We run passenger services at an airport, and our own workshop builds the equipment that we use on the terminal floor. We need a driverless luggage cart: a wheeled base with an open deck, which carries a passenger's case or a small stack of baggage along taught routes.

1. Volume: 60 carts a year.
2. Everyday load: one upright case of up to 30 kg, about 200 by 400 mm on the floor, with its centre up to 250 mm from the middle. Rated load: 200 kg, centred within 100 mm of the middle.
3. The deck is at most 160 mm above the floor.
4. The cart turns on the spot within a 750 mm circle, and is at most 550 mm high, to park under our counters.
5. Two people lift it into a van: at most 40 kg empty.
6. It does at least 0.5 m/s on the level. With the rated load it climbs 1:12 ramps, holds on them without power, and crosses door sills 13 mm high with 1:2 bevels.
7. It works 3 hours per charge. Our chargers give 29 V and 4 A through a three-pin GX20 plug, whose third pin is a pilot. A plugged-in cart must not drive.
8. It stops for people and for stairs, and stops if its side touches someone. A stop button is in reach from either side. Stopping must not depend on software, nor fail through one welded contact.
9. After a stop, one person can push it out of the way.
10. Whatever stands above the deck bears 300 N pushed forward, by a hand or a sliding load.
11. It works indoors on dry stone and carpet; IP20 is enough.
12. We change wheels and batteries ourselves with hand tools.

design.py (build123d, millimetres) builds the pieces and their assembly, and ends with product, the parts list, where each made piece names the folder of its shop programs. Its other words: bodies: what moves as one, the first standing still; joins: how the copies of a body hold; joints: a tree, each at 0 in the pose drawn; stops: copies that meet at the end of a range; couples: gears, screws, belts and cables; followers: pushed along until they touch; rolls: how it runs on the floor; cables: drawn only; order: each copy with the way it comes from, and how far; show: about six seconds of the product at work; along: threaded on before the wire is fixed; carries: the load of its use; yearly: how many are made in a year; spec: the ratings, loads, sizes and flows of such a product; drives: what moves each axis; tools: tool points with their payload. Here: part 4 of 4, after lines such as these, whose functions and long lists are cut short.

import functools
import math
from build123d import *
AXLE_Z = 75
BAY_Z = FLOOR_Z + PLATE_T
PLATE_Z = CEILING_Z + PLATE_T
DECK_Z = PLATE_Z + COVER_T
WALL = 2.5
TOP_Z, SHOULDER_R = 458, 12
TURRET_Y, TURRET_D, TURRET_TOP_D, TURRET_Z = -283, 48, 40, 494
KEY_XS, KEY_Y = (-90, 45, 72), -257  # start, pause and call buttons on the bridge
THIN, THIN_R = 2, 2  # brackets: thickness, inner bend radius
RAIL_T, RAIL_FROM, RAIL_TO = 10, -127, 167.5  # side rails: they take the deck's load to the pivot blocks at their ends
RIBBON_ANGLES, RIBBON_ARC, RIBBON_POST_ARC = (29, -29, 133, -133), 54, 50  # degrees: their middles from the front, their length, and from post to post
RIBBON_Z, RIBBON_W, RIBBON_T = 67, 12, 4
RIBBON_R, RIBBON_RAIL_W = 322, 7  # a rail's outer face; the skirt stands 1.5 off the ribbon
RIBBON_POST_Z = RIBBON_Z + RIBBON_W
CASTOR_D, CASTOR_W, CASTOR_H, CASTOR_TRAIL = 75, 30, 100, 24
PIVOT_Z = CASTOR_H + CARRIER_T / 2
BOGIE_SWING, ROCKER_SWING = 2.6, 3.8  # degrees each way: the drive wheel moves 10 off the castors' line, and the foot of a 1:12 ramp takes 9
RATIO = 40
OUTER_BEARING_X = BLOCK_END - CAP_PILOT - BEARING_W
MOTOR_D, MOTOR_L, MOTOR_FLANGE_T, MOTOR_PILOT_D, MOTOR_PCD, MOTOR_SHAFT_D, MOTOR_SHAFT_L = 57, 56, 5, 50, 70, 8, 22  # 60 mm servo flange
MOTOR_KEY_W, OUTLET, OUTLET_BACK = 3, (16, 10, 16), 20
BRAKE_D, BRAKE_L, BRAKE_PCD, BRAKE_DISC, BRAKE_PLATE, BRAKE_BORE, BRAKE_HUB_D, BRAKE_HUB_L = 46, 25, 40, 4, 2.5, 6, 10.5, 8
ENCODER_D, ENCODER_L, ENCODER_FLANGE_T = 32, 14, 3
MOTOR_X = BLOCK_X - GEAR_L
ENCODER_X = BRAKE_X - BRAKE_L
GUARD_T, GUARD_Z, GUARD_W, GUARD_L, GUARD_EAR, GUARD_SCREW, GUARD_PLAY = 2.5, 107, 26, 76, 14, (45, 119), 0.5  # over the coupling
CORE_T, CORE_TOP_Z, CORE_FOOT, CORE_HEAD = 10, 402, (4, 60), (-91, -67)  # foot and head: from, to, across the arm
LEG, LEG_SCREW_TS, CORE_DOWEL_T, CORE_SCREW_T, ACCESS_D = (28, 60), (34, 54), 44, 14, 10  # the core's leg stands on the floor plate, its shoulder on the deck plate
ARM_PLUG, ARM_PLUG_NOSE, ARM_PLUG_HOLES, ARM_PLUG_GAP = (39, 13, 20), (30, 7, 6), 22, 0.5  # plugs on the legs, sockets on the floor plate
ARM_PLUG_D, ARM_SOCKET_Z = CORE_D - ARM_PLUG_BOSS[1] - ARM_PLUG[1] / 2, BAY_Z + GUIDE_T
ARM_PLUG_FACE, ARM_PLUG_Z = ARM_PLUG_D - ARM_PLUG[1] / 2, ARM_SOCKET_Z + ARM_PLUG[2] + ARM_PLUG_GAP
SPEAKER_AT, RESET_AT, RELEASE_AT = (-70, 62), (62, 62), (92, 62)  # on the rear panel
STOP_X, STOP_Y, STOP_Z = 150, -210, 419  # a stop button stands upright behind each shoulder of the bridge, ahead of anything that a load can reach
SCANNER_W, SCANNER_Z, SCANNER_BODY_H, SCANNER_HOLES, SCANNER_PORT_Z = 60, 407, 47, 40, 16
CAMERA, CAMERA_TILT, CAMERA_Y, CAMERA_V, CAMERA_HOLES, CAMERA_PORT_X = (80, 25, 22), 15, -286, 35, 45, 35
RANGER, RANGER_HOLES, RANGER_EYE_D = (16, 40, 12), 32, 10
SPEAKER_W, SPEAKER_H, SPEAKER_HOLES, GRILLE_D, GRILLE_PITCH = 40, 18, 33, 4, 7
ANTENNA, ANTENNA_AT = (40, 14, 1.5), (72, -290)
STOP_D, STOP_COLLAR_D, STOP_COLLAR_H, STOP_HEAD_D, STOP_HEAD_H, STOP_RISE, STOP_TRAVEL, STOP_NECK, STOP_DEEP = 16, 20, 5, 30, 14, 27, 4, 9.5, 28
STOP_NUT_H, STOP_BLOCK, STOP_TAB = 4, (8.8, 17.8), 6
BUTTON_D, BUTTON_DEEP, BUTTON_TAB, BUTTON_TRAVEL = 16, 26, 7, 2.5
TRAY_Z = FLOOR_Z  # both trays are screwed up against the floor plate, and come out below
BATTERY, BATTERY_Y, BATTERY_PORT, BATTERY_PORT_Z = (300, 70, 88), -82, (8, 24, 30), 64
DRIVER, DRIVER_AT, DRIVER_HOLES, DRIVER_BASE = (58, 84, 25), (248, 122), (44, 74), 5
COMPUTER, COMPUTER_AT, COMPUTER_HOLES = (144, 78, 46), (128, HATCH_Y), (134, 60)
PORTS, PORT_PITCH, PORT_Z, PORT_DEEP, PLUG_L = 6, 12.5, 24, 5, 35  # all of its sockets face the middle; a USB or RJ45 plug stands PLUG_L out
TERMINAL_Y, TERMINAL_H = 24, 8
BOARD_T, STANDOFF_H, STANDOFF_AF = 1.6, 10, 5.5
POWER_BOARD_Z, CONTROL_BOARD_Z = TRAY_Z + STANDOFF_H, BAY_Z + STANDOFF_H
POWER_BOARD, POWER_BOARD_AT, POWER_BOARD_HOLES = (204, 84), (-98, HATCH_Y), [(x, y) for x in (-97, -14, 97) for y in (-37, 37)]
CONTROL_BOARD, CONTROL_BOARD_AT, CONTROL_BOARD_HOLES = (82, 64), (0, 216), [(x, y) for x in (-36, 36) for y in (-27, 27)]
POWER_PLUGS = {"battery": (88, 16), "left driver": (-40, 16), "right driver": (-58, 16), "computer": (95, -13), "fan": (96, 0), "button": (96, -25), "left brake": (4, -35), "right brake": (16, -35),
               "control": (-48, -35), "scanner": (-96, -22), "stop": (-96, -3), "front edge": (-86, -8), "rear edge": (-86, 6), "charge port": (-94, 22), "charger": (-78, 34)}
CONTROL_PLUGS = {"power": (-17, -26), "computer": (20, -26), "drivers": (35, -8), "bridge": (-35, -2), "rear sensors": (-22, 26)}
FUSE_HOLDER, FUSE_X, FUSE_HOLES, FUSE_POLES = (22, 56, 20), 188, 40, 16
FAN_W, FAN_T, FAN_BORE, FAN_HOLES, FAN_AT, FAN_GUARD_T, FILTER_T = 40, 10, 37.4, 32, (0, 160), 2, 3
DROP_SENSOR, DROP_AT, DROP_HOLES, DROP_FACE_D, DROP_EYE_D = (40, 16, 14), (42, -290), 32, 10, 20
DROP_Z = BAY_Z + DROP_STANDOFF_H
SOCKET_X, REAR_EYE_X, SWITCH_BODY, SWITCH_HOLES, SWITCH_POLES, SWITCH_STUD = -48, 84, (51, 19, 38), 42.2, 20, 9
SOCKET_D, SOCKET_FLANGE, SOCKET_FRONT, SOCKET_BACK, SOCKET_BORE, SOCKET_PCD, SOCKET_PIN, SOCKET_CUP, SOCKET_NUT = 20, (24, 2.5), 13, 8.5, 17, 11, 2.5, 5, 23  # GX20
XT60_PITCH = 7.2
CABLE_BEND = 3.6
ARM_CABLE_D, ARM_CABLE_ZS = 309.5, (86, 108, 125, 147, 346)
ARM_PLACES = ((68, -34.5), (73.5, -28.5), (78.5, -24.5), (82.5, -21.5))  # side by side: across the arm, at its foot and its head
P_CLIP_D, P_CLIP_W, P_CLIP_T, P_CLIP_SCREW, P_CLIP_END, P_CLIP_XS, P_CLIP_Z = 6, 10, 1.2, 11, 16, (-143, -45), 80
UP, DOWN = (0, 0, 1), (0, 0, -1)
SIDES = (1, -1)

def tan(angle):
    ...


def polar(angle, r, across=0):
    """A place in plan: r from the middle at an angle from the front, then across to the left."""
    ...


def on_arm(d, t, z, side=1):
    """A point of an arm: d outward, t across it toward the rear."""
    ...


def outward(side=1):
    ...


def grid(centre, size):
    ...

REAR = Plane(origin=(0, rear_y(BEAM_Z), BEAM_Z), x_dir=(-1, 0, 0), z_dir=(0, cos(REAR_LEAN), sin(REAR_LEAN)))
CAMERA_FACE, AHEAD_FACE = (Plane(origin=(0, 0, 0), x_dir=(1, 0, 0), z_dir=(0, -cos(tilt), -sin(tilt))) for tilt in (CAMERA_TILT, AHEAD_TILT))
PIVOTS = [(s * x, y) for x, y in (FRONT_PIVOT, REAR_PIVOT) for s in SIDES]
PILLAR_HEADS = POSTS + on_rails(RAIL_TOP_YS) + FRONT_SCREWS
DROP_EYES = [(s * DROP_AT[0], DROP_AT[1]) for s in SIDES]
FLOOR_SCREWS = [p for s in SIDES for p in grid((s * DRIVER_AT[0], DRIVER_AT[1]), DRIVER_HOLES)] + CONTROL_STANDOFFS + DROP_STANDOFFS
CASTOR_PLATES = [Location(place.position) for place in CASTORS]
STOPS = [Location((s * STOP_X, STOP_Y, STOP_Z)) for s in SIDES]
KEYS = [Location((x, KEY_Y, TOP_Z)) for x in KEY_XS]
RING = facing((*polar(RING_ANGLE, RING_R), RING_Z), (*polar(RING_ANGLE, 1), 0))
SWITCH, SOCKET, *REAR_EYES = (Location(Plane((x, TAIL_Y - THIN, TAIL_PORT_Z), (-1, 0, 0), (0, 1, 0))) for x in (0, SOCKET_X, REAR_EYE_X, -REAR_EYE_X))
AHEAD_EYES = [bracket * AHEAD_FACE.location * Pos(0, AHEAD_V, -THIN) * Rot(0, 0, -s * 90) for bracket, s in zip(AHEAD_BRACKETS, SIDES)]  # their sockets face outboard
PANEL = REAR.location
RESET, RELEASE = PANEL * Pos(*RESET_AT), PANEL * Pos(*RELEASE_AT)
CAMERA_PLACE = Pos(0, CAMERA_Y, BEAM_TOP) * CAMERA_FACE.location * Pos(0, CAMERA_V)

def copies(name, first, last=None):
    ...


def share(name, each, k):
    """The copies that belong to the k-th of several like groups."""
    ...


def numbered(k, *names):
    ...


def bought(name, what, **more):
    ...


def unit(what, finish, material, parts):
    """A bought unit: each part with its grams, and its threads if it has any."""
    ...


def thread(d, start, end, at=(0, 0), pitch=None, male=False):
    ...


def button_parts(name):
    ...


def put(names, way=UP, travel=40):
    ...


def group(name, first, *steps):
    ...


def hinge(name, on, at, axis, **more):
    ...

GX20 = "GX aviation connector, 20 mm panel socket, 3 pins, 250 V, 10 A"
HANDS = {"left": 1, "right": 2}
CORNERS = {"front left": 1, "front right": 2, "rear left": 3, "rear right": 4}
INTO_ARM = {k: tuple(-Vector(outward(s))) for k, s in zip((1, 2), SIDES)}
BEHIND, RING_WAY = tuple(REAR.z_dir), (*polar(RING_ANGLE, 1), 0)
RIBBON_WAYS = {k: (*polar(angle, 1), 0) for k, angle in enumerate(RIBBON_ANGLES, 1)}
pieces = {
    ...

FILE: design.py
    **unit("optical kit encoder 500 lines, two channels, 5 V, bore 6", "black plastic", "PC", [("Encoder housing", 11), ("Encoder disc", 2)]),
    **unit("lithium-ion battery 24 V 20 Ah, 7S8P, with protection board (BMS) and thermistor, 40 A", "#27489a plastic", "ABS", [("Battery", 3400)]),
    **unit("brushless motor driver 24 V, 10 A, 20 A peak, CAN, with encoder input", "dark grey paint", "aluminium", [("Motor driver", 160, *[thread(3, 0, DRIVER_BASE, p) for p in grid((0, 0), DRIVER_HOLES)])]),
    **unit("fanless computer 12 V 15 W, Ethernet, USB, RS-232, wireless, amplified speaker output 2 W", "dark grey paint", "aluminium", [("Computer", 620)]),
    **unit("fuse holder with 30 A blade fuse, 32 V", "black plastic", "PA6", [("Fuse holder", 28, *[thread(3, 0, 8, (0, s * FUSE_HOLES / 2)) for s in SIDES])]),
    **unit("fuse holder with 7.5 A blade fuse, 32 V", "black plastic", "PA6", [("Charge fuse holder", 28, *[thread(3, 0, 8, (0, s * FUSE_HOLES / 2)) for s in SIDES])]),
    **unit("ultrasonic range sensor 5 V, CAN, 3 to 30 cm", "black plastic", "ABS", [("Drop sensor", 9)]),
    **unit("infrared time-of-flight range sensor 5 V 0.6 W, CAN, 8 x 8 zones over 45 degrees, to 4 m, 15 Hz", "black plastic", "ABS", [("Range sensor", 8, *[thread(3, 0, -6, (0, j * RANGER_HOLES / 2)) for j in SIDES])]),
    **unit("self-adhesive ribbon switch 12 x 4, 305 long, four wires, closes at 10 N anywhere along it, 30 V 1 A", "black rubber", "PVC", [("Ribbon switch", 24)]),
    **unit("blind-mate rack connector, floating socket with side entry, 20 contacts of 3 A and one coaxial", "black plastic", "PBT-GF30", [("Arm socket", 16, *[thread(3, 0, 8, (s * ARM_PLUG_HOLES / 2, 0)) for s in SIDES])]),
    **unit("blind-mate rack connector, keyed plug on two bosses, 20 contacts of 3 A and one coaxial", "black plastic", "PBT-GF30", [("Arm plug", 16)]),
    **unit("axial fan 40 x 40 x 10, 12 V 1 W, 11 m3/h", "black plastic", "PBT-GF30", [("Fan frame", 9.9), ("Fan rotor", 6.8)]),
    **unit("wire finger guard, 40 mm", "zinc steel", "steel", [("Fan guard", 6)]),
    **unit("self-adhesive filter mat 40 x 40 x 3, open-cell foam", "black rubber", "foam", [("Fan filter", 0.3)]),
    **unit("magnetic circuit breaker switch with rocker, one pole, 30 A 80 V DC, cut-out 32 x 19.2", "black plastic", "PBT-GF30", [("Main switch", 70, *[thread(3, 0, -6, (s * SWITCH_HOLES / 2, 0)) for s in SIDES])]),
    **unit(GX20, "chrome", "zinc", [("Charge socket", 14.9, thread(SOCKET_D, 0, SOCKET_FRONT, pitch=1, male=True)), ("Socket nut", 2.4, thread(SOCKET_D, 2, 4, pitch=1))]),
    **unit(GX20, "black plastic", "phenolic", [("Socket insert", 2.4)]),
    **unit(GX20, "brass", "brass", [("Socket pins", 2.3)]),
    **unit("panel push button 16 mm, latching, flush, 3 A", "stainless steel", "stainless steel", button_parts("Power button")),
    **unit("panel push button 16 mm, latching, flush, 3 A", "black plastic", "stainless steel", [("Power button cap", 2.3)]),
    **unit("panel push button 16 mm, momentary, flush, 3 A", "blackened steel", "stainless steel", [
        part for name in ("Bridge button", "Reset button", "Release button") for part in (*button_parts(name), (f"{name} cap", 2.3))]),
    **unit("emergency stop button 16 mm, 30 mm head, twist release, 2 NC", "black plastic", "PA6", [
        ("Stop button body", 5, thread(STOP_D, -STOP_NECK, -0.5, pitch=1, male=True)), ("Stop button nut", 1.5, thread(STOP_D, -THIN - STOP_NUT_H, -THIN, pitch=1)), ("Stop button contacts", 5)]),
    **unit("emergency stop button 16 mm, 30 mm head, twist release, 2 NC", "#c0281e plastic", "PA6", [("Stop button head", 6)]),
    **unit("laser scanner 270 degrees, 20 m, 12 V 8 W, Ethernet", "black plastic", "PC", [("Scanner", 230, *[thread(3, 0, 8, p) for p in grid((0, 0), (SCANNER_HOLES, SCANNER_HOLES))])]),
    **unit("infrared depth camera, USB 5 V 3 W", "dark grey paint", "aluminium", [("Camera", 70, *[thread(3, 0, 8, (s * CAMERA_HOLES / 2, 0)) for s in SIDES])]),
    **unit("enclosed speaker 40 mm, 8 ohm 2 W", "black plastic", "ABS", [("Speaker", 26, *[thread(3, 0, -8, p) for p in grid((0, 0), (SPEAKER_HOLES, SPEAKER_HOLES))])]),
    **unit("self-adhesive wireless antenna 2.4 and 5 GHz, with its lead", "black plastic", "FR4", [("Antenna", 2)]),
    **bought("Suitcase", "aluminium cabin suitcase 51 x 41 x 18, empty", finish="#d8d4c4 paint", material="aluminium", grams=3900, prop=True),
}

# Screws that go into metal get a medium thread locker; of these only the hub screws, which turn, stand under joins
bodies = {"frame": ["Floor plate-1"]}
joints, couples, followers, drives, stops, order = [], [], [], [], [], []
joins = [[nut, f"Cross member-{k}", "press"] for k in (1, 2) for nut in share("Member nut", 6, k)]
AHEAD, ASTERN, INSIDE = (0, -1, 0), (0, 1, 0), tuple(-REAR.z_dir)


def castor(k):
    """A castor goes under its arm or rocker; its screws come in from both sides of the fork."""
    screws = share("Castor screw", 4, k)
    return [put(numbered(k, "Castor plate", "Castor fork", "Castor wheel"), DOWN, 20), *[{"put": pair, "path": [[0, 0, -22], [20 * s, 0, 0], [0, 0, -100]]} for pair, s in zip((screws[:2], screws[2:]), SIDES)]]


for hand, k in HANDS.items():
    side, bogie, block = SIDES[k - 1], f"{hand} bogie", f"{hand.title()} bearing block-1"
    out, back, across = (side, 0, 0), (-side, 0, 0), (0, side, 0)
    own, rocker, eye = functools.partial(numbered, k), f"{hand} rocker", Plane(AHEAD_EYES[k - 1]).z_dir
    bodies[rocker] = [*own("Rear rocker", "Heel pad"), *numbered(k + 2, "Castor plate", "Pivot pin", "Pin clip"), *share("Castor screw", 4, k + 2)]
    bodies[bogie] = [block, *own("Pivot pin", "Pin clip", "Bearing cap", "Gearhead housing", "Motor stator", "Brake body", "Brake plate", "Encoder housing", "Castor arm", "Castor plate"), *share("Bearing outer ring", 2, k), *share("Brake screw", 3, k)]
    bodies[bogie] += [screw for name in ("Cap screw", "Gearhead screw", "Motor screw", "Castor arm screw", "Castor screw") for screw in share(name, 4, k)]
    bodies[f"{hand} wheel"] = own("Axle", "Bearing spacer", "Axle circlip", "Coupling key", "Wheel key", "Coupling", "Gearhead output", "Wheel hub", "Wheel tread", "Hub washer", "Hub screw", "Wheel disc") + share("Bearing inner ring", 2, k)
    bodies[f"{hand} rotor"] = own("Motor rotor", "Gearhead input", "Brake rotor", "Encoder disc")
    joints.append(hinge(bogie, "frame", (*PIVOTS[k - 1], PIVOT_Z), (-1, 0, 0), range=[-BOGIE_SWING, BOGIE_SWING]))  # a level floor holds it at 0
    joints.append(hinge(rocker, "frame", (*PIVOTS[k + 1], PIVOT_Z), (1, 0, 0), range=[-ROCKER_SWING, ROCKER_SWING]))
    followers.append({"joint": rocker, "between": [f"Heel pad-{k}", block], "toward": 1})  # the load on its castor presses it on the heel
    joints += [hinge(f"{hand} {part}", bogie, (side * x, 0, AXLE_Z), (1, 0, 0)) for part, x in (("wheel", OUTER_BEARING_X), ("rotor", MOTOR_X))]
    stops += [{"joint": bogie, "at": at, "between": [block, f"{pad}-{k}"]} for at, pad in ((BOGIE_SWING, "Floor stop"), (-BOGIE_SWING, "Deck stop"))]
    couples.append({"follows": f"{hand} rotor", "drive": f"{hand} wheel", "ratio": RATIO, "between": own("Gearhead input", "Gearhead output"), "unit": True})
    drives.append({"joint": f"{hand} wheel", "by": own("Motor stator", "Motor rotor"), "rated": 10.8, "peak": 21, "speed": 450, "brake": True})  # at 85% efficiency
    joins += [[part, f"{into}-{k}", "press"] for name, into in (("Bearing inner ring", "Axle"), ("Floor dowel", "Side rail"), ("Tab dowel", "Arm core")) for part in share(name, 2, k)]
    joins += [[f"Floor stop-{k}", "Floor plate-1", "glue"], [f"Deck stop-{k}", "Deck plate-1", "glue"], [f"Rocker stop-{k}", "Deck plate-1", "glue"]]
    joins += [[*own(a, b), how] for a, b, how in (
        ("Axle circlip", "Axle", "snap"), ("Coupling key", "Axle", "press"), ("Wheel key", "Axle", "press"), ("Coupling", "Axle", "clamp"), ("Coupling", "Gearhead output", "clamp"),
        ("Encoder disc", "Motor rotor", "press"), ("Wheel tread", "Wheel hub", "overmould"), ("Wheel disc", "Wheel hub", "snap"), ("Core dowel", "Arm core", "press"),
        ("Hub screw", "Axle", "glue"), ("Heel pad", "Rear rocker", "glue"))]
    outer, inner = [[f"Bearing inner ring-{n}", f"Bearing outer ring-{n}"] for n in (2 * k - 1, 2 * k)]
    order += [
        group(f"{hand} axle", own("Axle"), put(outer, back, 70), put(own("Bearing spacer"), back, 60), put(inner, back, 45), put(own("Axle circlip"), back, 30), put(own("Coupling key", "Wheel key"), across, 10)),
        group(f"{hand} drive", [block], put([f"@{hand} axle"], out, 70), put(own("Coupling"), back, 55),
              put(own("Gearhead housing", "Gearhead output", "Gearhead input"), back, 35), put(share("Gearhead screw", 4, k), out, 110), put(own("Bearing cap"), out, 50), put(share("Cap screw", 4, k), out, 20),
              put(own("Motor stator", "Motor rotor"), back, 30), put(share("Motor screw", 4, k), back, 20), put(own("Brake body", "Brake plate", "Brake rotor"), back, 45),
              put(own("Encoder housing", "Encoder disc"), back, 20), put(share("Brake screw", 3, k), back, 45)),
        group(f"{hand} castor arm", own("Castor arm"), *castor(k)),
        group(rocker, own("Rear rocker"), put(own("Heel pad"), DOWN, 15), *castor(k + 2)),
        group(f"{hand} tyred wheel", own("Wheel hub"), {"put": own("Wheel tread"), "in_place": "poured"}),
        group(f"{hand} member", own("Cross member"), put(share("Member nut", 6, k)[:3], UP, 10), put(share("Member nut", 6, k)[3:], DOWN, 10)),
        group(f"{hand} rail", own("Side rail"), put(share("Floor dowel", 2, k), DOWN, 15), put(own("Coupling guard"), back, 10), put(share("Guard screw", 2, k), back, 15)),
        group(f"{hand} eye", own("Sensor bracket"), put(share("Stand nut", 2, 3 + k), UP, 10), put(own("Range sensor"), -eye, 10), put(share("Sensor screw", 2, k), eye, 10)),
        group(f"{hand} stop", own("Stop pod"), put(own("Stop button body", "Stop button head"), UP, 15), put(own("Stop button nut"), DOWN, 70), put(own("Stop button contacts"), DOWN, 60)),
        group(f"{hand} arm", [f"{hand.title()} arm shell-1"], put(own("Boss insert"), DOWN, 10), put([f"Panel insert-{2 * k - 1}"], BEHIND, 10),
              put(own("Arm core"), Vector(on_arm(0, CORE_FOOT[0] - CORE_HEAD[0], PLATE_Z - CORE_TOP_Z, side)).normalized(), 310), put(own("Core dowel"), DOWN, 15),
              put(share("Shell screw", 2, k) + share("Tab dowel", 2, k) + own("Arm plug"), INTO_ARM[k], 15), put(share("Plug screw", 2, k), INTO_ARM[k], 30)),
    ]

for corner, k in CORNERS.items():
    at = CASTOR_PLATES[k - 1].position
    bodies[f"{corner} swivel"], bodies[f"{corner} castor"] = [f"Castor fork-{k}"], [f"Castor wheel-{k}"]
    joints += [hinge(f"{corner} swivel", corner.split()[1] + (" bogie" if at.Y < 0 else " rocker"), at, UP), hinge(f"{corner} castor", f"{corner} swivel", (at.X, at.Y + CASTOR_TRAIL, CASTOR_D / 2), (1, 0, 0))]
    bushes = share("Pivot bush", 2, k)
    joins += [[bush, f"Pivot block-{k}", "press"] for bush in bushes] + [[*numbered(k, "Pin clip", "Pivot pin"), "snap"], [*numbered(k, "Ribbon switch", "Ribbon rail"), "glue"]]
    order += [
        group(f"{corner} pivot", [f"Pivot block-{k}"], put(bushes[:1], (SIDES[at.X < 0], 0, 0), 15), put(bushes[1:], (SIDES[at.X > 0], 0, 0), 15)),
        group(f"{corner} edge", [f"Ribbon rail-{k}"], put(share("Ribbon post", 2, k), UP, 10), put(share("Ribbon rail screw", 2, k), DOWN, 25), put([f"Ribbon switch-{k}"], RIBBON_WAYS[k], 10)),
    ]

bodies["fan"] = ["Fan rotor-1"]
joints.append(hinge("fan", "frame", (*FAN_AT, BAY_Z), UP))
BUTTONS = [("power key", "Power button cap-1", RING, BUTTON_TRAVEL), ("reset key", "Reset button cap-1", RESET, BUTTON_TRAVEL), ("release key", "Release button cap-1", RELEASE, BUTTON_TRAVEL)]
BUTTONS += [(f"{hand} stop key", f"Stop button head-{k}", STOPS[k - 1], STOP_TRAVEL) for hand, k in HANDS.items()]
BUTTONS += [(f"{name} key", f"Bridge button cap-{k + 1}", KEYS[k], BUTTON_TRAVEL) for k, name in enumerate(("start", "pause", "call"))]
for name, cap, place, travel in BUTTONS:
    bodies[name] = [cap]
    joints.append({"name": name, "type": "slide", "on": "frame", "moves": name, "at": list(place.position), "axis": list(-Plane(place).z_dir), "range": [0, travel]})

joins += [pair for k in range(1, 5) for pair in ([f"Cover post-{k}", "Base cover-1", "glue"], [f"Cover insert-{k}", f"Cover post-{k}", "press"], [f"Cover washer-{k}", f"Cover post-{k}", "glue"])]
joins += [[insert, shell, "press"] for shell, inserts in (("Left arm shell-1", ["Boss insert-1", "Panel insert-1"]), ("Right arm shell-1", ["Boss insert-2", "Panel insert-3"]), ("Bridge centre-1", ["Boss insert-3", "Boss insert-4", "Panel insert-2"])) for insert in inserts]
joins += [[nut, sheet, "press"] for sheet, nuts in (("Rear panel-1", copies("Pod nut", 1, 4)), ("Battery strap-1", copies("Strap nut", 1, 4)), ("Bridge beam-1", copies("Beam nut", 1, 2)), ("Scanner stand-1", copies("Stand nut", 1, 4)),
                                                  ("Camera bracket-1", copies("Stand nut", 5, 6)), ("Sensor bracket-1", copies("Stand nut", 7, 8)), ("Sensor bracket-2", copies("Stand nut", 9, 10))) for nut in nuts]
joins += [["Socket pins-1", "Socket insert-1", "press"], ["Socket insert-1", "Charge socket-1", "press"]]
joins += [["Window-1", "Bridge centre-1", "glue"], ["Antenna-1", "Bridge centre-1", "glue"], ["Fan filter-1", "Floor plate-1", "glue"], *[[pad, "Battery strap-1", "glue"] for pad in copies("Battery pad", 1, 2)], ["Suitcase-1", "Base cover-1", "rests"]]

order += [
    group("deck", ["Deck plate-1"], put(copies("Deck stop", 1, 2) + copies("Rocker stop", 1, 2), DOWN, 15)),
    group("front member", ["Front member-1"], put(copies("Lead clip", 1, 2), AHEAD, 10), put(copies("Clip screw", 1, 2), AHEAD, 15)),
    group("strap", ["Battery strap-1"], put(copies("Strap nut", 1, 4), UP, 10), put(copies("Battery pad", 1, 2), DOWN, 100)),
    group("battery", ["Battery tray-1"], put(["Battery-1", "Fuse holder-1", "Charge fuse holder-1"], UP, 30), put(["@strap"], UP, 100), put(copies("Strap screw", 1, 4) + copies("Fuse screw", 1, 4), DOWN, 15)),
    group("electrics", ["Electrics tray-1"], put(copies("Standoff", 1, 6) + ["Computer-1"], UP, 10), put(copies("Standoff screw", 1, 6), DOWN, 15), put(["Power board-1"], UP, 10), put(copies("Board screw", 1, 6) + copies("Case screw", 1, 4), UP, 10)),
    group("control", ["Control board-1"], put(copies("Standoff", 7, 10), DOWN, 10), put(copies("Board screw", 7, 10), UP, 10)),
    *[group(f"sensor {k}", [f"Drop sensor-{k}"], put(share("Sensor standoff", 2, k), DOWN, 10), put(share("Case screw", 2, k + 2), UP, 10)) for k in (1, 2)],
    group("tail", ["Tail bracket-1"], put(numbered(1, "Charge socket", "Socket insert", "Socket pins"), AHEAD, 20), put(["Main switch-1", *copies("Range sensor", 3, 4)], AHEAD, 20),
          put(["Socket nut-1", *copies("Switch screw", 1, 2), *copies("Sensor screw", 5, 8)], ASTERN, 15)),
    group("ring", ["Button bracket-1"], put(["Power button-1", "Power button cap-1"], RING_WAY, 40), put(["Power button nut-1"], -Vector(RING_WAY), 35)),
    *[group(f"post {k}", [f"Cover post-{k}"], put([f"Cover insert-{k}"], DOWN, 10), put([f"Cover washer-{k}"], DOWN, 10)) for k in range(1, 5)],
    group("cover", ["Base cover-1"], *[put([f"@post {k}"], DOWN, 120) for k in range(1, 5)]),
    group("scanner", ["Scanner stand-1"], put(copies("Stand nut", 1, 4), UP, 10), put(["Scanner-1"], UP, 10), put(copies("Scanner screw", 1, 4), DOWN, 15)),
    group("camera", ["Camera bracket-1"], put(copies("Stand nut", 5, 6), UP, 10), put(["Camera-1"], CAMERA_FACE.z_dir, 10), put(copies("Camera screw", 1, 2), -CAMERA_FACE.z_dir, 15)),
    group("centre", ["Bridge centre-1"], put(copies("Boss insert", 3, 4), DOWN, 10), put(["Panel insert-2"], BEHIND, 10), put(["Window-1"], AHEAD, 20), put(["Antenna-1"], DOWN, 10),
          *[put([f"Bridge button-{k}", f"Bridge button cap-{k}"], UP, 40) for k in (1, 2, 3)], put(copies("Bridge button nut", 1, 3), DOWN, 35)),
    group("panel", ["Rear panel-1"], put(["Speaker-1", *copies("Pod nut", 1, 4)], INSIDE, 10), put(["@left stop"], BEHIND, 20), put(["@right stop"], BEHIND, 20), put(copies("Speaker screw", 1, 4) + copies("Pod screw", 1, 4), BEHIND, 15),
          *[step for name in ("Reset button", "Release button") for step in (put(numbered(1, name, f"{name} cap"), BEHIND, 40), put([f"{name} nut-1"], INSIDE, 35))]),
    group("bridge", ["Bridge beam-1"], put(copies("Beam nut", 1, 2), INSIDE, 10), *[put([name], REAR.y_dir) for name in ("@camera", "@scanner", "@left eye", "@right eye")], put(copies("Stand screw", 1, 10), DOWN, 15),
          put(["@left arm"], outward(1), 150), put(share("Beam screw", 2, 1), INTO_ARM[1], 15), put(["@right arm"], outward(-1), 150), put(share("Beam screw", 2, 2), INTO_ARM[2], 15),
          put(["@centre"], UP, 190), put(copies("Boss screw", 1, 4), DOWN, 15)),
    {"put": ["Floor plate-1"]},
    put(copies("Floor stop", 1, 2), UP, 10),
    *[step for hand, k in HANDS.items() for step in (put([f"@{hand} drive"], UP, 100), put([f"@{hand} rail"], UP, 110), put(copies("Pillar screw", 11 + 4 * k, 14 + 4 * k), DOWN, 20))],
    put(["@left member"], ASTERN, 40), put(["@right member"], AHEAD, 40), put(copies("Member floor screw", 1, 6), DOWN, 15),
    put(["@front member"], AHEAD, 20), put(copies("Front member screw", 1, 4), AHEAD, 25), put(copies("Pillar screw", 23, 26), DOWN, 20),
    put(copies("Splash guard", 1, 2) + ["Fan frame-1", "Fan rotor-1"], UP, 110), put(["Fan guard-1"], UP, 110), put(copies("Splash guard screw", 1, 4) + copies("Fan screw", 1, 4), UP, 20),
    *[step for (corner, k), way in zip(CORNERS.items(), (AHEAD, AHEAD, ASTERN, ASTERN)) for step in (put([f"@{corner} pivot"], way, 20), put(share("Pivot block screw", 2, k), way, 40), put(share("Pillar screw", 2, k), DOWN, 20))],
    put(copies("Deck post", 1, 6)), put(copies("Pillar screw", 9, 14), DOWN, 20),
    put(copies("Motor driver", 1, 2) + copies("Leg guide", 1, 2), UP, 110), put(copies("Arm socket", 1, 2), UP, 110), *[put([name], UP, 110) for name in ("@control", "@sensor 1", "@sensor 2")],
    put(copies("Floor screw", 1, len(FLOOR_SCREWS)) + copies("Arm socket screw", 1, 4), DOWN, 15),
    put(["@electrics"], DOWN, 70), put(copies("Electrics tray screw", 1, 4), DOWN, 20),
    put(["@battery"], DOWN, 120), put(copies("Battery tray screw", 1, 4), DOWN, 20),
    put(["@tail"], ASTERN, 70), put(copies("Bracket screw", 1, 2), DOWN, 10),  # now all leads of the base are laid and plugged in, from above
    *[put([f"@{hand} {part}"], UP, 140) for part in ("castor arm", "rocker") for hand in HANDS], put(copies("Castor arm screw", 1, 8), UP, 40),
    *[put([f"Pivot pin-{k}"], (s, 0, 0), 90) for k, s in enumerate(2 * SIDES, 1)], put(copies("Pin clip", 1, 4), UP, 20),
    put(["@deck"], UP, 20), put(copies("Member deck screw", 1, 6) + copies("Deck screw", 1, len(PILLAR_HEADS)) + copies("Pivot block deck screw", 1, 4), UP, 20),
    *[put([f"@{corner} edge"], RIBBON_WAYS[k], 40) for corner, k in CORNERS.items()], put(copies("Ribbon post screw", 1, 8), UP, 20),  # each plugged to its lead
    put(["@cover"], UP, 150), put(copies("Cover screw", 1, 4) + ["Fan filter-1"], DOWN, 15),
    *[put([name], (s, 0, 0), 60) for (hand, k), s in zip(HANDS.items(), SIDES) for name in (f"@{hand} tyred wheel", f"Hub washer-{k}", f"Hub screw-{k}")],  # through the cover, as at a tyre change
    put(["@bridge"], UP, 150), put(copies("Leg screw", 1, 4), DOWN, 20), put(copies("Core screw", 1, 2), DOWN, 135),  # the guides lead its legs in, and then its plugs meet their sockets
    put(["@ring"], RING_WAY, 50), put(copies("Bracket screw", 3, 4), DOWN, 10),  # plugged to its lead in front of the notch
    put(["@panel"], BEHIND, 60), put(copies("Panel screw", 1, 5), BEHIND, 15),
    put(["Wheel disc-1"], (1, 0, 0), 25), put(["Wheel disc-2"], (-1, 0, 0), 25),
    put(["Suitcase-1"], UP, 100),
]


def cable(d, colour, *corners, onto="frame", riding=1):
    """A lead in straight runs, with bends of CABLE_BEND diameters between them; its last points may ride on a bogie."""
    p = [Vector(*c) for c in corners]
    ways = [(b - a).normalized() for a, b in zip(p, p[1:])]
    through = [(p[0], ways[0])]
    for corner, a, b in zip(p[1:], ways, ways[1:]):
        cut = CABLE_BEND * d * tan(a.get_angle(b) / 2)
        through += [(corner - a * cut, a), (corner + b * cut, b)]
    through.append((p[-1], ways[-1]))
    return {"d": d, "finish": f"{colour} plastic", "through": [[onto if k >= len(through) - riding else "frame", list(at), list(way)] for k, (at, way) in enumerate(through)]}


def spot(place, *local):
    return tuple((place * Pos(*local)).position)


def riser(x, y, z, level):
    return [(x, y, z), (x, y, level)]


def from_power(name, level, offset=0):
    x, y = POWER_PLUGS[name]
    return riser(POWER_BOARD_AT[0] + x, POWER_BOARD_AT[1] + y + offset, POWER_BOARD_Z + BOARD_T, level)


def to_control(name, level):
    x, y = CONTROL_PLUGS[name]
    return riser(CONTROL_BOARD_AT[0] + x, CONTROL_BOARD_AT[1] + y, CONTROL_BOARD_Z + BOARD_T, level)[::-1]


def from_driver(side, x, row, level):
    return riser(side * (DRIVER_AT[0] + x), DRIVER_AT[1] + row * TERMINAL_Y, BAY_Z + DRIVER[2] + TERMINAL_H, level)


def to_driver(side, x, row, level, under):
    """Outward at a level, down through the rail's window and under the rocker's lever, and into a driver."""
    y = DRIVER_AT[1] + row * TERMINAL_Y
    return [(side * 140, y, level), (side * 196, y, under), *from_driver(side, x, row, under)[::-1]]


def from_computer(port, level, lane=None):
    """Straight for a plug's length, then up; with a lane, on over the computer to the left trough."""
    face, y, z = COMPUTER_AT[0] - COMPUTER[0] / 2 + 10, COMPUTER_AT[1] + (port - (PORTS - 1) / 2) * PORT_PITCH, TRAY_Z + PORT_Z
    return [(face + PORT_DEEP, y, z), *riser(face - PLUG_L - 22, y, z, level)] + ([(lane, y, level)] if lane else [])


def to_socket(side, place, lane, level):
    """Forward along a lane of the trough, down and over the rail's nose, and into an arm's socket."""
    t, z, y, over = SOCKET_PLACES[place]
    return [(side * lane, -98, level), (side * lane, y, over), (side * 226, y, over), on_arm(ARM_PLUG_D - 24, t, z, side), on_arm(ARM_PLUG_FACE, t, z, side)]

def up_arm(side, place):
    """From an arm's plug round the leg, up behind the core and into the bridge."""
    start, (low, high) = CORE_DOWEL_T + 6 * (place - 1), ARM_PLACES[place]
    head = on_arm(ARM_CABLE_D, high, ARM_CABLE_ZS[4], side)
    heights = [z - 2 * place for z in ARM_CABLE_ZS[:2]] + list(ARM_CABLE_ZS[2:4])
    way = [(ARM_PLUG_D, start, ARM_PLUG_Z + ARM_PLUG[2]), *zip((ARM_PLUG_D, ARM_PLUG_D, ARM_CABLE_D, ARM_CABLE_D), (start, low, low, low), heights)]
    return [*[on_arm(*p, side) for p in way], head, (side * (196 - 6 * place), *head[1:])]


def to_fuse(side):
    y = BATTERY_Y - FUSE_POLES / 2
    return [(side * PORT_X, y, PORT_LEVEL), *riser(side * FUSE_X, y, FUSE_TOP, PORT_LEVEL)[::-1]]


def from_fuse(side, lane):
    """Round in a loop that lets the tray down as far as its plugs, and into the trough over the coupling."""
    return [*riser(side * FUSE_X, BATTERY_Y + FUSE_POLES / 2, FUSE_TOP, 62), *riser(side * 166, -110, 62, 102), (side * lane, -56, LOW)]


def into_eye(eye, x, reach):
    """Into a range sensor's socket."""
    return [spot(eye, x, RANGER[1] / 2 + y, 3 - RANGER[2]) for y in (reach, -PORT_DEEP)]


def from_ribbon(k, end, level):
    """Up from one end of a ribbon switch."""
    return riser(*polar(RIBBON_ANGLES[k - 1] + end * (RIBBON_ARC / 2 - 1), RIBBON_R + RIBBON_T / 2), RIBBON_POST_Z, level)


def from_button(button, x, reach):
    return [spot(button, x, 0, -BUTTON_DEEP - BUTTON_TAB - z) for z in (0, reach)]


def on_drive(side, x, diameter, z):
    """A point on the rear of a brake or an encoder."""
    return side * x, math.sqrt(diameter**2 / 4 - (z - AXLE_Z) ** 2), z


PORT_X, PORT_LEVEL, FUSE_TOP = BATTERY[0] / 2 - BATTERY_PORT[0], TRAY_Z + BATTERY_PORT_Z, TRAY_Z + FUSE_HOLDER[2]
LOW, MIDDLE, HIGH = (GUARD_Z + GUARD_T + 3 + 6 * k for k in range(3))  # three layers of leads in a trough
SOCKET_PLACES = ((28, 43, -127, 87), (34, 43, -121.5, 87), (31, 35, -118, 76), (37, 35, -115.5, 82))  # across the socket, height there; y and height over the rail
STUD_Z, TAB_Z, CLIP_Y, DROP_PLUG_Z = -SWITCH_BODY[2] - SWITCH_STUD, TOP_Z - BUTTON_DEEP - BUTTON_TAB, RAIL_FROM - RAIL_T - P_CLIP_T - P_CLIP_D / 2, DROP_Z + DROP_SENSOR[2] - PORT_DEEP
OUTLET_X, OUTLET_Z, RUN_Y, REAR_RUN_Y = MOTOR_X - OUTLET_BACK, AXLE_Z + MOTOR_D / 2 + 3, DRIVER_AT[1] - TERMINAL_Y, DRIVER_AT[1] + TERMINAL_Y
BRAKE_LEAD_X, ENCODER_LEAD_X, PLUG_X, PLUG_Z = ENCODER_X + 3, ENCODER_X - 11, SCANNER_W / 2 - PORT_DEEP, SCANNER_Z + SCANNER_PORT_Z
STOP_TAB_Y, STOP_TAB_Z = STOP_BLOCK[1] / 2 - 2.25, STOP_Z - STOP_DEEP - STOP_TAB
STOP_TABS = [riser(x, STOP_Y - STOP_TAB_Y, STOP_TAB_Z, 358) for x in (-STOP_X - STOP_BLOCK[0] / 2, STOP_BLOCK[0] / 2 - STOP_X, STOP_X - STOP_BLOCK[0] / 2)]

# Supply rails
#   24 V, 30 A    battery > 30 A fuse > main switch, a breaker > power board; 24 A with both motors at their peak
#   29 V, 4 A     charge socket > blocking diode, so that its pins are dead > 7.5 A fuse > the battery's charge port; the plug's pilot pin holds K1 off
#   24 V, 25 A    motor rail: fuse F1 > relay K1 > relay K2 > both drivers, 11 A each at peak; the precharge passes K4; a diode returns braking current to the battery
#   24 V, 0.7 A   both brakes: from between K1 and K2, where the motors can't feed them, through K4 and a transistor of the control board's
#   12 V, 5 A     fuse F2 > converter U1, switched by the power button: computer with camera, scanner, fan, stop circuit and the 5 V rail, 2.9 A
#   5 V, 1 A      converter U2: control board, drop and range sensors, 0.7 A
# Each driver feeds its motor (three phases, Hall sensors) and reads its encoder. Drivers and sensors hang on the control board's CAN bus.
# Stop circuit: both poles of both stop buttons and the four ribbon switches behind the skirt hold the force-guided relays K3 and K4 on. Nothing delays them: within 0.1 s of a press,
# or of a touch on the skirt, motors and brakes are cut and the brakes' springs close, whatever the control board does, and even if one of K1 to K4 has welded.
# Only the reset button on the rear panel takes them up again. At every start the control board tries each motor relay singly, and sees that the brakes' rail is dead.
# The release button beside it opens the brakes only while it is held, the main switch is on and neither stop button is down: the robot can then be pushed by its bridge.
# It runs at 0.59 m/s, and at half that on a ramp or in reverse. An ordinary stop, at 0.1 g so that the load stays put, takes 270 with the sensors' delay.
# Stairs: the range sensors in the bridge see the floor from the chin to 660 ahead of the castors, and wider than the base. Those at the tail see floor and feet.
# The control board reads sensors and bridge buttons, and talks to the computer by RS-232; scanner, camera, antenna and speaker are on the computer.
cables = [
    cable(4, "red", *to_fuse(1)),  # battery plus to fuse
    cable(4, "red", *from_fuse(1, 196), (196, 132, LOW), (12, 132, LOW), (12, 156, LOW), (12, 180, 88), (10, 240, 88), spot(SWITCH, -SWITCH_POLES / 2, 0, STUD_Z - 18), spot(SWITCH, -SWITCH_POLES / 2, 0, STUD_Z)),  # fuse to main switch
    cable(4, "red", spot(SWITCH, SWITCH_POLES / 2, 0, STUD_Z), spot(SWITCH, SWITCH_POLES / 2, 0, STUD_Z - 18), (-10, 240, 84), *from_power("battery", 84, XT60_PITCH / 2)[::-1]),  # main switch to power board
    cable(4, "black", (PORT_X, BATTERY_Y, PORT_LEVEL), *riser(160, BATTERY_Y, PORT_LEVEL, 120), (189, -52, LOW), (189, 100, LOW), *from_power("battery", LOW, -XT60_PITCH / 2)[::-1]),  # battery minus
    cable(4, "black", *to_fuse(-1)),  # charge port to its fuse
    cable(4, "black", *from_fuse(-1, 201), (-201, 60, LOW), (-201, 92, LOW + 2), *from_power("charge port", LOW + 2)[::-1]),  # on to the power board
    cable(4, "black", *from_power("charger", 91), (-150, 137, 91), (-25, 137, 91), (-25, 176, 78), (-29, 236, 78), spot(SOCKET, 0, 0, -40), spot(SOCKET, 0, 0, -SOCKET_BACK)),  # charge socket
    cable(5, "red", *from_power("left driver", 98), (-100, REAR_RUN_Y, 98), *to_driver(1, 0, 1, 98, 84)),
    cable(5, "red", *from_power("right driver", 80), *from_driver(-1, -12, 1, 80)[::-1]),
    *[lead for (hand, _), s, z in zip(HANDS.items(), SIDES, (93, 84)) for lead in (  # motor, encoder and brake: a free run of 60 or more takes the bogie's 7 up and down
        cable(6, "orange", *to_driver(s, 12, -1, OUTLET_Z, 85)[::-1], (s * OUTLET_X, RUN_Y, OUTLET_Z), (s * OUTLET_X, OUTLET[0] / 2, OUTLET_Z), onto=f"{hand} bogie"),
        cable(3, "grey", *from_driver(s, -16, -1, AXLE_Z), (s * 200, 93, AXLE_Z), (s * ENCODER_LEAD_X, 93, AXLE_Z), on_drive(s, ENCODER_LEAD_X, ENCODER_D, AXLE_Z), onto=f"{hand} bogie"),
        cable(3, "black", *from_power(f"{hand} brake", z), (s * BRAKE_LEAD_X, 48, z), on_drive(s, BRAKE_LEAD_X, BRAKE_D, z), onto=f"{hand} bogie", riding=3))],
    cable(3, "green", *to_control("drivers", 91)[::-1], (58, 170, 91), (84, REAR_RUN_Y, 91), *to_driver(1, -18, 1, 91, 77)),  # CAN
    cable(3, "green", *to_driver(1, 18, 1, 105, 91)[::-1], *to_driver(-1, 18, 1, 105, 91)),  # CAN, on to the right driver
    cable(4, "red", *from_power("computer", 82), *from_computer(4, 82)[::-1]),
    cable(2, "red", *from_power("fan", 56), (-2, 116, 56), (-9, FAN_AT[1] - FAN_W / 2, BAY_Z + 6)),
    cable(4, "grey", *from_power("control", 66), (-17, 140, 66), *to_control("power", 66)),
    cable(4, "blue", *from_computer(5, 80), *to_control("computer", 80)),
    cable(3, "grey", *from_power("button", HIGH), (189, 63, HIGH), (189, -70, HIGH), (192, -99, 121), (196, -122, 99), (198, -131, 89), (201, -139, 74), spot(RING, 0, 0, -60), spot(RING, 0, 0, -BUTTON_DEEP - BUTTON_TAB)),  # power button
    cable(3, "yellow", *from_power("front edge", HIGH), (-188, 37, HIGH), (-188, -62, HIGH), (-182, -107, 110), (-194, -123, 100), (-201, -131, 95), (-249, -165, 94), *from_ribbon(2, -1, 94)[::-1]),  # front contact edges
    cable(3, "yellow", *from_ribbon(2, 1, 94), *from_ribbon(1, -1, 94)[::-1]),
    cable(3, "yellow", *from_power("rear edge", 68), (-212, 88, 75), (-268, 86, 84), (-302, 114, 104), *from_ribbon(4, 1, 88)[::-1]),  # rear contact edges: behind the ribbon's post, which keeps it off the tread
    cable(3, "yellow", *from_ribbon(4, -1, 96), *from_ribbon(3, 1, 96)[::-1]),
    cable(3, "grey", *to_control("rear sensors", 90)[::-1], (-46, 294, 90), *into_eye(REAR_EYES[1], 3, 20)),  # range sensors at the tail
    cable(3, "grey", *into_eye(REAR_EYES[1], -3, 10)[::-1], *into_eye(REAR_EYES[0], 0, 10)),
    cable(4.5, "blue", *from_computer(0, MIDDLE, 189), *to_socket(1, 0, 189, MIDDLE)),  # to the left arm's socket: scanner's data
    cable(4, "black", *from_computer(1, MIDDLE, 194.5), *to_socket(1, 1, 194.5, MIDDLE)),  # camera
    cable(2, "black", *from_computer(2, MIDDLE, 199), *to_socket(1, 2, 199, MIDDLE)),  # antenna
    cable(2.5, "grey", *from_computer(3, MIDDLE, 203), *to_socket(1, 3, 203, MIDDLE)),  # speaker
    cable(3, "red", *from_power("scanner", MIDDLE), (-189, 40, MIDDLE), *to_socket(-1, 0, 189, MIDDLE)),  # to the right arm's socket: scanner's supply
    cable(4, "yellow", *from_power("stop", HIGH), *to_socket(-1, 1, 194, HIGH)),  # stop buttons
    cable(4, "grey", *to_control("bridge", 86)[::-1], (-19, 180, 86), (-19, 160, MIDDLE), (-19, 132, MIDDLE), (-200, 132, MIDDLE), *to_socket(-1, 3, 200, MIDDLE)),  # buttons and sensors
    cable(3, "grey", on_arm(ARM_PLUG_FACE, 26, 35, -1), on_arm(ARM_PLUG_D - 18, 26, 35, -1), (-194, -168, 70), (-160, -168, P_CLIP_Z), (-160, CLIP_Y, P_CLIP_Z), (-20, CLIP_Y, P_CLIP_Z), (-20, -270, P_CLIP_Z),
          *riser(DROP_EYES[1][0] - 2, DROP_AT[1], DROP_PLUG_Z, P_CLIP_Z)[::-1]),  # on from that socket to the drop sensors, clipped clear of the castor
    cable(3, "grey", *riser(DROP_EYES[1][0] + 2, DROP_AT[1], DROP_PLUG_Z, 73), *riser(*DROP_EYES[0], DROP_PLUG_Z, 73)[::-1]),
    cable(4.5, "blue", *up_arm(1, 0), (110, TURRET_Y, PLUG_Z), (PLUG_X, TURRET_Y, PLUG_Z)),  # in the bridge: scanner's data
    cable(4, "black", *up_arm(1, 1), (158, -219, 359), (111, -228, 370), spot(CAMERA_PLACE, CAMERA_PORT_X, 0, -55), spot(CAMERA_PLACE, CAMERA_PORT_X, 0, PORT_DEEP)),  # camera
    cable(2, "black", *up_arm(1, 2), (165, -228, 380), (110, -262, 432), *riser(ANTENNA_AT[0] + 15, ANTENNA_AT[1], TOP_Z - WALL - ANTENNA[2], 440)[::-1]),  # antenna
    cable(2.5, "grey", *up_arm(1, 3), (135, -208, 346), spot(PANEL, SPEAKER_AT[0] - 48, SPEAKER_AT[1], -11), spot(PANEL, SPEAKER_AT[0] - SPEAKER_W / 2, SPEAKER_AT[1], -11)),  # speaker
    cable(3, "red", *up_arm(-1, 0), (-110, TURRET_Y, PLUG_Z), (-PLUG_X, TURRET_Y, PLUG_Z)),  # scanner's supply
    cable(4, "yellow", *up_arm(-1, 1), *STOP_TABS[0][::-1]),  # right stop button
    cable(4, "yellow", *STOP_TABS[1], *STOP_TABS[2][::-1]),  # on to the left one
    cable(2.5, "yellow", *riser(STOP_BLOCK[0] / 2 - STOP_X, STOP_Y + STOP_TAB_Y, STOP_TAB_Z, 372), (-109, -249, 369), *from_button(RELEASE, 4, 12)[::-1]),  # the stop lead's other cores: release button
    cable(2, "yellow", *from_button(RELEASE, -4, 9), *from_button(RESET, 4, 9)[::-1]),  # and reset button
    cable(2.5, "grey", *up_arm(-1, 2), (-125, -208, 360), (-108, -235, 372), *riser(KEY_XS[0] - 4, KEY_Y, TAB_Z, 400)[::-1]),  # bridge buttons
    cable(2, "grey", *riser(KEY_XS[0] + 4, KEY_Y, TAB_Z, 413), (-60, -240, 413), (22, -240, 413), *riser(KEY_XS[1] - 4, KEY_Y, TAB_Z, 413)[::-1]),  # on to the second
    cable(2, "grey", *riser(KEY_XS[1] + 4, KEY_Y, TAB_Z, 413), *riser(KEY_XS[2] - 4, KEY_Y, TAB_Z, 413)[::-1]),  # and the third
    cable(2.5, "grey", *up_arm(-1, 3), (-168, -202, 346), *into_eye(AHEAD_EYES[1], -3, 18)),  # range sensors in the bridge
    cable(2.5, "grey", *into_eye(AHEAD_EYES[1], 3, 16)[::-1], (-132, -262, 362), (-51, -314, 351), (51, -314, 351), (132, -262, 362), *into_eye(AHEAD_EYES[0], 0, 16)),
]

product = {
    "name": "Driverless luggage carrier",
    "yearly": 60,
    "pieces": pieces,
    "bodies": bodies,
    "joins": joins,
    "joints": joints,
    "stops": stops,
    "couples": couples,
    "followers": followers,
    "rolls": {"along": [0, -1, 0], "wheels": [[f"{hand} wheel", f"Wheel tread-{k}"] for hand, k in HANDS.items()] + [[f"{corner} castor", f"Castor wheel-{k}"] for corner, k in CORNERS.items()]},
    "drives": drives,
    "tools": [{"on": "Base cover-1", "at": [0, 0, DECK_Z], "payload_kg": 200}],  # as rated; one case of 30 kg is the everyday load
    "carries": [{"on": ["Deck plate-1"], "newtons": 2000}],
    "cables": cables,
    "order": order,
    "show": [
        {"move": {"start key": BUTTON_TRAVEL}, "seconds": 0.3},
        {"move": {"start key": 0, "roll": 1150, "fan": 1440}, "seconds": 3},
        {"move": {"roll": 1030, **{f"{corner} swivel": 180 for corner in CORNERS}}, "seconds": 1.2},
        {"move": {"roll": 730, "fan": 2880}, "seconds": 2},
    ],
    "spec": {
        "grams": 34000,
        "volts": 24, "watts": 120, "run_hours": 3, "ip": 20,
        "loads": [{"on": "Bridge beam-1", "newtons": 300, "way": [0, -1, 0]}],  # a hand, or the load sliding forward in a stop
    },
}
